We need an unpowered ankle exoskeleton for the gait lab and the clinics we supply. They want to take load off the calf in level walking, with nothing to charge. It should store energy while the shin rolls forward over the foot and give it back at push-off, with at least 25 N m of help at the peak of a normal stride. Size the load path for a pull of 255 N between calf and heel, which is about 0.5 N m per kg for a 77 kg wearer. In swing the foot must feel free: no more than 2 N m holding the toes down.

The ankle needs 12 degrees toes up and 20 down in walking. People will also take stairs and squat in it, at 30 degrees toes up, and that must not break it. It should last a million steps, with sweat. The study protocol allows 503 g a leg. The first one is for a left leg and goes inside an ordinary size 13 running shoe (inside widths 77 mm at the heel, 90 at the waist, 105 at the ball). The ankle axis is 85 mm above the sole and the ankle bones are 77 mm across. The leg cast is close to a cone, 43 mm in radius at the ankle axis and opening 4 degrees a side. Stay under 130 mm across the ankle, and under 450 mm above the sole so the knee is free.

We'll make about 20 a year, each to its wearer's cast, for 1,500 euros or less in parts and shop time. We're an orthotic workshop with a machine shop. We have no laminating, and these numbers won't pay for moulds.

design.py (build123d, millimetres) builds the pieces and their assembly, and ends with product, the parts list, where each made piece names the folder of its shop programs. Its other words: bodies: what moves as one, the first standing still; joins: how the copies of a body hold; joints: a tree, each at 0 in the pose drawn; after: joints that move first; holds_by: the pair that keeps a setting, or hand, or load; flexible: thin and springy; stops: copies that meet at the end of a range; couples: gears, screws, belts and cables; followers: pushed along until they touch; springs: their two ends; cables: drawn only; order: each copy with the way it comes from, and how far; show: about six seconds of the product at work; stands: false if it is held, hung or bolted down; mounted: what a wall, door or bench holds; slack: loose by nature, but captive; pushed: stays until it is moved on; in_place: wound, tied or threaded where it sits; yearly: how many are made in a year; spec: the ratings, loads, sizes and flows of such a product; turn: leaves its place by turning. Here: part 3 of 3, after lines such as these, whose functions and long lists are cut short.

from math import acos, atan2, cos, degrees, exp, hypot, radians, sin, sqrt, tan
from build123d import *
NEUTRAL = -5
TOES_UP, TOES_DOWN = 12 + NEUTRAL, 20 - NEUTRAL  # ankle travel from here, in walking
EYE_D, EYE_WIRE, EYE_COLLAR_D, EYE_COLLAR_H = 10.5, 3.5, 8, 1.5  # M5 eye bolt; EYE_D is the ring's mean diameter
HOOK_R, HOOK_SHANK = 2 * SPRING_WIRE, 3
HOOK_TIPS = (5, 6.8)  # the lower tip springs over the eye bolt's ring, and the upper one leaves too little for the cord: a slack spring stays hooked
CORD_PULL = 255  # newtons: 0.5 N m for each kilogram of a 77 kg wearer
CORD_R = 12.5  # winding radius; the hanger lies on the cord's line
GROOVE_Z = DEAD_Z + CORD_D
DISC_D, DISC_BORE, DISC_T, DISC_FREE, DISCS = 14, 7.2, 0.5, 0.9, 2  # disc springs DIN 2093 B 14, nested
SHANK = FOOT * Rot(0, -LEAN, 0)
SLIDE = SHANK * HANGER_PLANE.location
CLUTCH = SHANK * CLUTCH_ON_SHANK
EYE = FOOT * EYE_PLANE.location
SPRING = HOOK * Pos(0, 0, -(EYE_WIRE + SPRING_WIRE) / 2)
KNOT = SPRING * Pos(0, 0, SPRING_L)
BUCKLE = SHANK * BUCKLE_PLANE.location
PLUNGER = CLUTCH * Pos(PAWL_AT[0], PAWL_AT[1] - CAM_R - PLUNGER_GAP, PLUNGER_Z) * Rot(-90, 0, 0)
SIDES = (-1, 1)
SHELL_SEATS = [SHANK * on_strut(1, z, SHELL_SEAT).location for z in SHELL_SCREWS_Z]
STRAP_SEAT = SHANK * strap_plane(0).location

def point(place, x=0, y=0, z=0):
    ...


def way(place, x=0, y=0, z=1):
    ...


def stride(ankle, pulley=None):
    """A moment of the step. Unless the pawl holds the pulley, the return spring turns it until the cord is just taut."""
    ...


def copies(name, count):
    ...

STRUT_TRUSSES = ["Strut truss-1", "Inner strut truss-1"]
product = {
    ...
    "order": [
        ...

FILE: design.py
        {"group": "cuff", "steps": [
            {"put": ["Shank frame-1"]},
            {"put": ["Insert-1", "Insert-2"], "from": way(SHELL_SEATS[0]), "travel": 10},
            {"group": "slide", "steps": [
                {"put": ["Hanger slider-1"]},
                *[{"put": [copy], "from": way(SLIDE), "travel": 10} for copy in ("Friction washer-1", "Hanger rail-1")]]},
            {"put": ["@slide"], "from": way(SHANK), "travel": 65},  # it goes in dry; the epoxy is then run into the grooves, with the rail's tracks masked
            *[step for k, s in zip((1, 2), SIDES) for step in (
                {"put": [STRUT_TRUSSES[k - 1]], "from": [0, -s, 0], "travel": 20},
                *[{"put": [copy], "from": [0, s, 0], "travel": 10} for copy in copies("Strut sleeve", 4)[2 * k - 2:2 * k]],
                {"group": f"hinge {k}", "steps": [
                    {"put": [f"Lower leaf-{k}"]},
                    {"put": [f"Pivot pin-{k}"], "from": [0, -s, 0], "travel": 12},
                    {"put": [f"Upper leaf-{k}"], "from": [0, s, 0], "travel": 12},
                    {"put": [f"Pivot bush-{k}"], "from": [0, s, 0], "travel": 12},
                    {"put": [f"Pivot washer-{k}"], "from": [0, s, 0], "travel": 10}]},  # held on the pin's end by a dab of grease
                {"put": [f"@hinge {k}"], "from": [0, -s, 0], "travel": 20},
                {"put": copies("Strut screw", 4)[2 * k - 2:2 * k], "from": [0, s, 0], "travel": 15})],
            {"put": ["Buckle base-1", "Buckle catch-1", "Buckle lever-1", *copies("Buckle pin", 2)], "from": way(BUCKLE), "travel": 20},
            {"put": ["Buckle screw-1"], "from": way(BUCKLE, z=-1), "travel": 15},
            {"put": ["Cuff liner-1"], "from": way(SHANK), "travel": 330},  # the foam is bent and laid in from the front
            {"group": "shin", "steps": [
                {"put": ["Shin shell-1"]},
                {"put": ["Insert-3"], "from": way(STRAP_SEAT), "travel": 10},
                {"put": ["Shin pad-1"], "from": way(SHANK, 1, 0, 0), "travel": 100}]},
            {"put": ["@shin"], "path": [[0, 4, 0], way(SHANK, -100, 0, 0)]},
            {"put": copies("Shell washer", 2), "from": way(SHELL_SEATS[0]), "travel": 10},
            {"put": copies("Shell screw", 2), "from": way(SHELL_SEATS[0]), "travel": 15},
            {"put": ["Ladder strap-1"], "in_place": "threaded"},
            {"put": ["Strap screw-1"], "from": way(STRAP_SEAT), "travel": 15}]},
        {"put": ["@cuff"], "from": [0, 0, 1], "travel": 60},
        *[{"put": [f"Pivot screw-{k}", *copies("Foot screw", 8)[4 * k - 4:4 * k]], "from": [0, s, 0], "travel": 15} for k, s in zip((1, 2), SIDES)],
        {"group": "clutch", "steps": [
            {"put": ["Inner plate-1"]},
            *[{"put": [f"Bearing outer ring-{k}", f"Bearing inner ring-{k}"], "from": way(CLUTCH), "travel": 25} for k in (1, 3)],
            {"put": ["Stop pin-1"], "from": way(CLUTCH), "travel": 25},
            {"group": "wheel", "steps": [
                {"put": ["Pulley-1"]},
                {"put": ["Ratchet-1", *copies("Timing pin", 2)], "from": way(CLUTCH), "travel": 12},
                {"put": ["Return spring-1"], "from": way(CLUTCH, z=-1), "travel": 25}]},
            {"put": ["@wheel"], "from": way(CLUTCH), "travel": 25},  # it is wound up 1 mm short of home, then pushed on over the wind-in stop, which holds the spring's preload
            {"group": "detent", "steps": [
                {"put": ["Detent post-1"]},
                {"put": ["Plunger body-1", "Plunger ball-1"], "from": way(PLUNGER, z=-1), "travel": 15}]},
            {"put": ["@detent"], "from": way(CLUTCH), "travel": 25},
            {"group": "catch", "steps": [{"put": ["Clutch shaft-1"]}, {"put": ["Pawl-1"], "from": way(CLUTCH), "travel": 12}]},
            {"put": ["@catch"], "from": way(CLUTCH), "travel": 25},
            {"group": "lid", "steps": [
                {"put": ["Outer plate-1"]},
                *[{"put": [f"Bearing outer ring-{k}", f"Bearing inner ring-{k}"], "from": way(CLUTCH, z=-1), "travel": 10} for k in (2, 4)]]},
            {"put": ["@lid"], "from": way(CLUTCH), "travel": 15},
            {"put": copies("Plate washer", 3), "from": way(CLUTCH), "travel": 10},
            {"put": copies("Plate screw", 3), "from": way(CLUTCH), "travel": 15}]},
        *[{"put": [copy], "from": way(SLIDE), "travel": 10} for copy in ("Friction washer-2", *copies("Disc spring", DISCS))],
        {"put": ["@clutch"], "from": way(CLUTCH), "travel": 30},
        {"put": ["Hanger washer-1"], "from": way(CLUTCH), "travel": 35},
        {"group": "hand lever", "steps": [  # first drawn tight dry and marked, so that the bonded arm hangs down
            {"put": ["Hand lever-1"]},
            {"put": ["Hanger screw-1"], "from": way(CLUTCH), "travel": 40}]},
        {"put": ["@hand lever"], "from": way(CLUTCH), "travel": 40},
        {"put": ["Eye bolt-1"], "from": way(EYE), "travel": 30},
        {"put": ["Thrust bearing-1"], "from": way(EYE, z=-1), "travel": 20},
        {"put": ["Eye nut-1"], "from": way(EYE, z=-1), "travel": 20},
        # The spring lies back over the lever's tip while the eye passes the hook's gap, and is then swung up.
        {"put": ["Main spring-1"], "turn": {"at": point(SPRING, z=HOOK_R), "axis": [0, 1, 0], "angle": 90}, "path": [way(EYE, -HOOK_TIPS[0] - EYE_WIRE / 2, 0, 0), way(EYE, z=20)]},
        {"put": ["Cord stopper-1"], "in_place": "tied"},
        {"put": ["Cord knot-1"], "in_place": "tied"},  # the cord's length sets the ankle angle at which the pawl engages
    ],
    "show": [
        {"move": stride(TOES_UP, pulley=0), "seconds": 0.8},  # the shank rolls forward on the locked ratchet
        {"move": stride(NEUTRAL - 3), "seconds": 0.9},  # push-off: the spring recoils
        {"move": stride(-TOES_DOWN), "seconds": 1.3},  # the pulley winds in, and the release pin lifts the pawl
        {"move": stride(NEUTRAL), "seconds": 1.5},  # swing: the toes rise until the engagement pin presses the pawl in
        {"move": stride(NEUTRAL - 3), "seconds": 0.7},  # foot flat: the pawl clicks over the teeth
        {"move": stride(0, pulley=0), "seconds": 0.8},
    ],
    "stands": False,
    "mounted": ["Foot frame-1"],  # it lies between the wearer's foot and shoe, and moves with them
    "spec": {"grams": 503, "loads": [
        {"on": "Eye bolt-1", "newtons": CORD_PULL, "way": way(EYE), "at": point(SPRING)},
        {"on": "Pulley-1", "newtons": CORD_PULL, "way": way(KNOT, z=-1), "at": point(CLUTCH, -CORD_R, 0, GROOVE_Z)},
        {"joint": "pulley", "newton_metres": CORD_PULL * CORD_R / 1000}]},
}
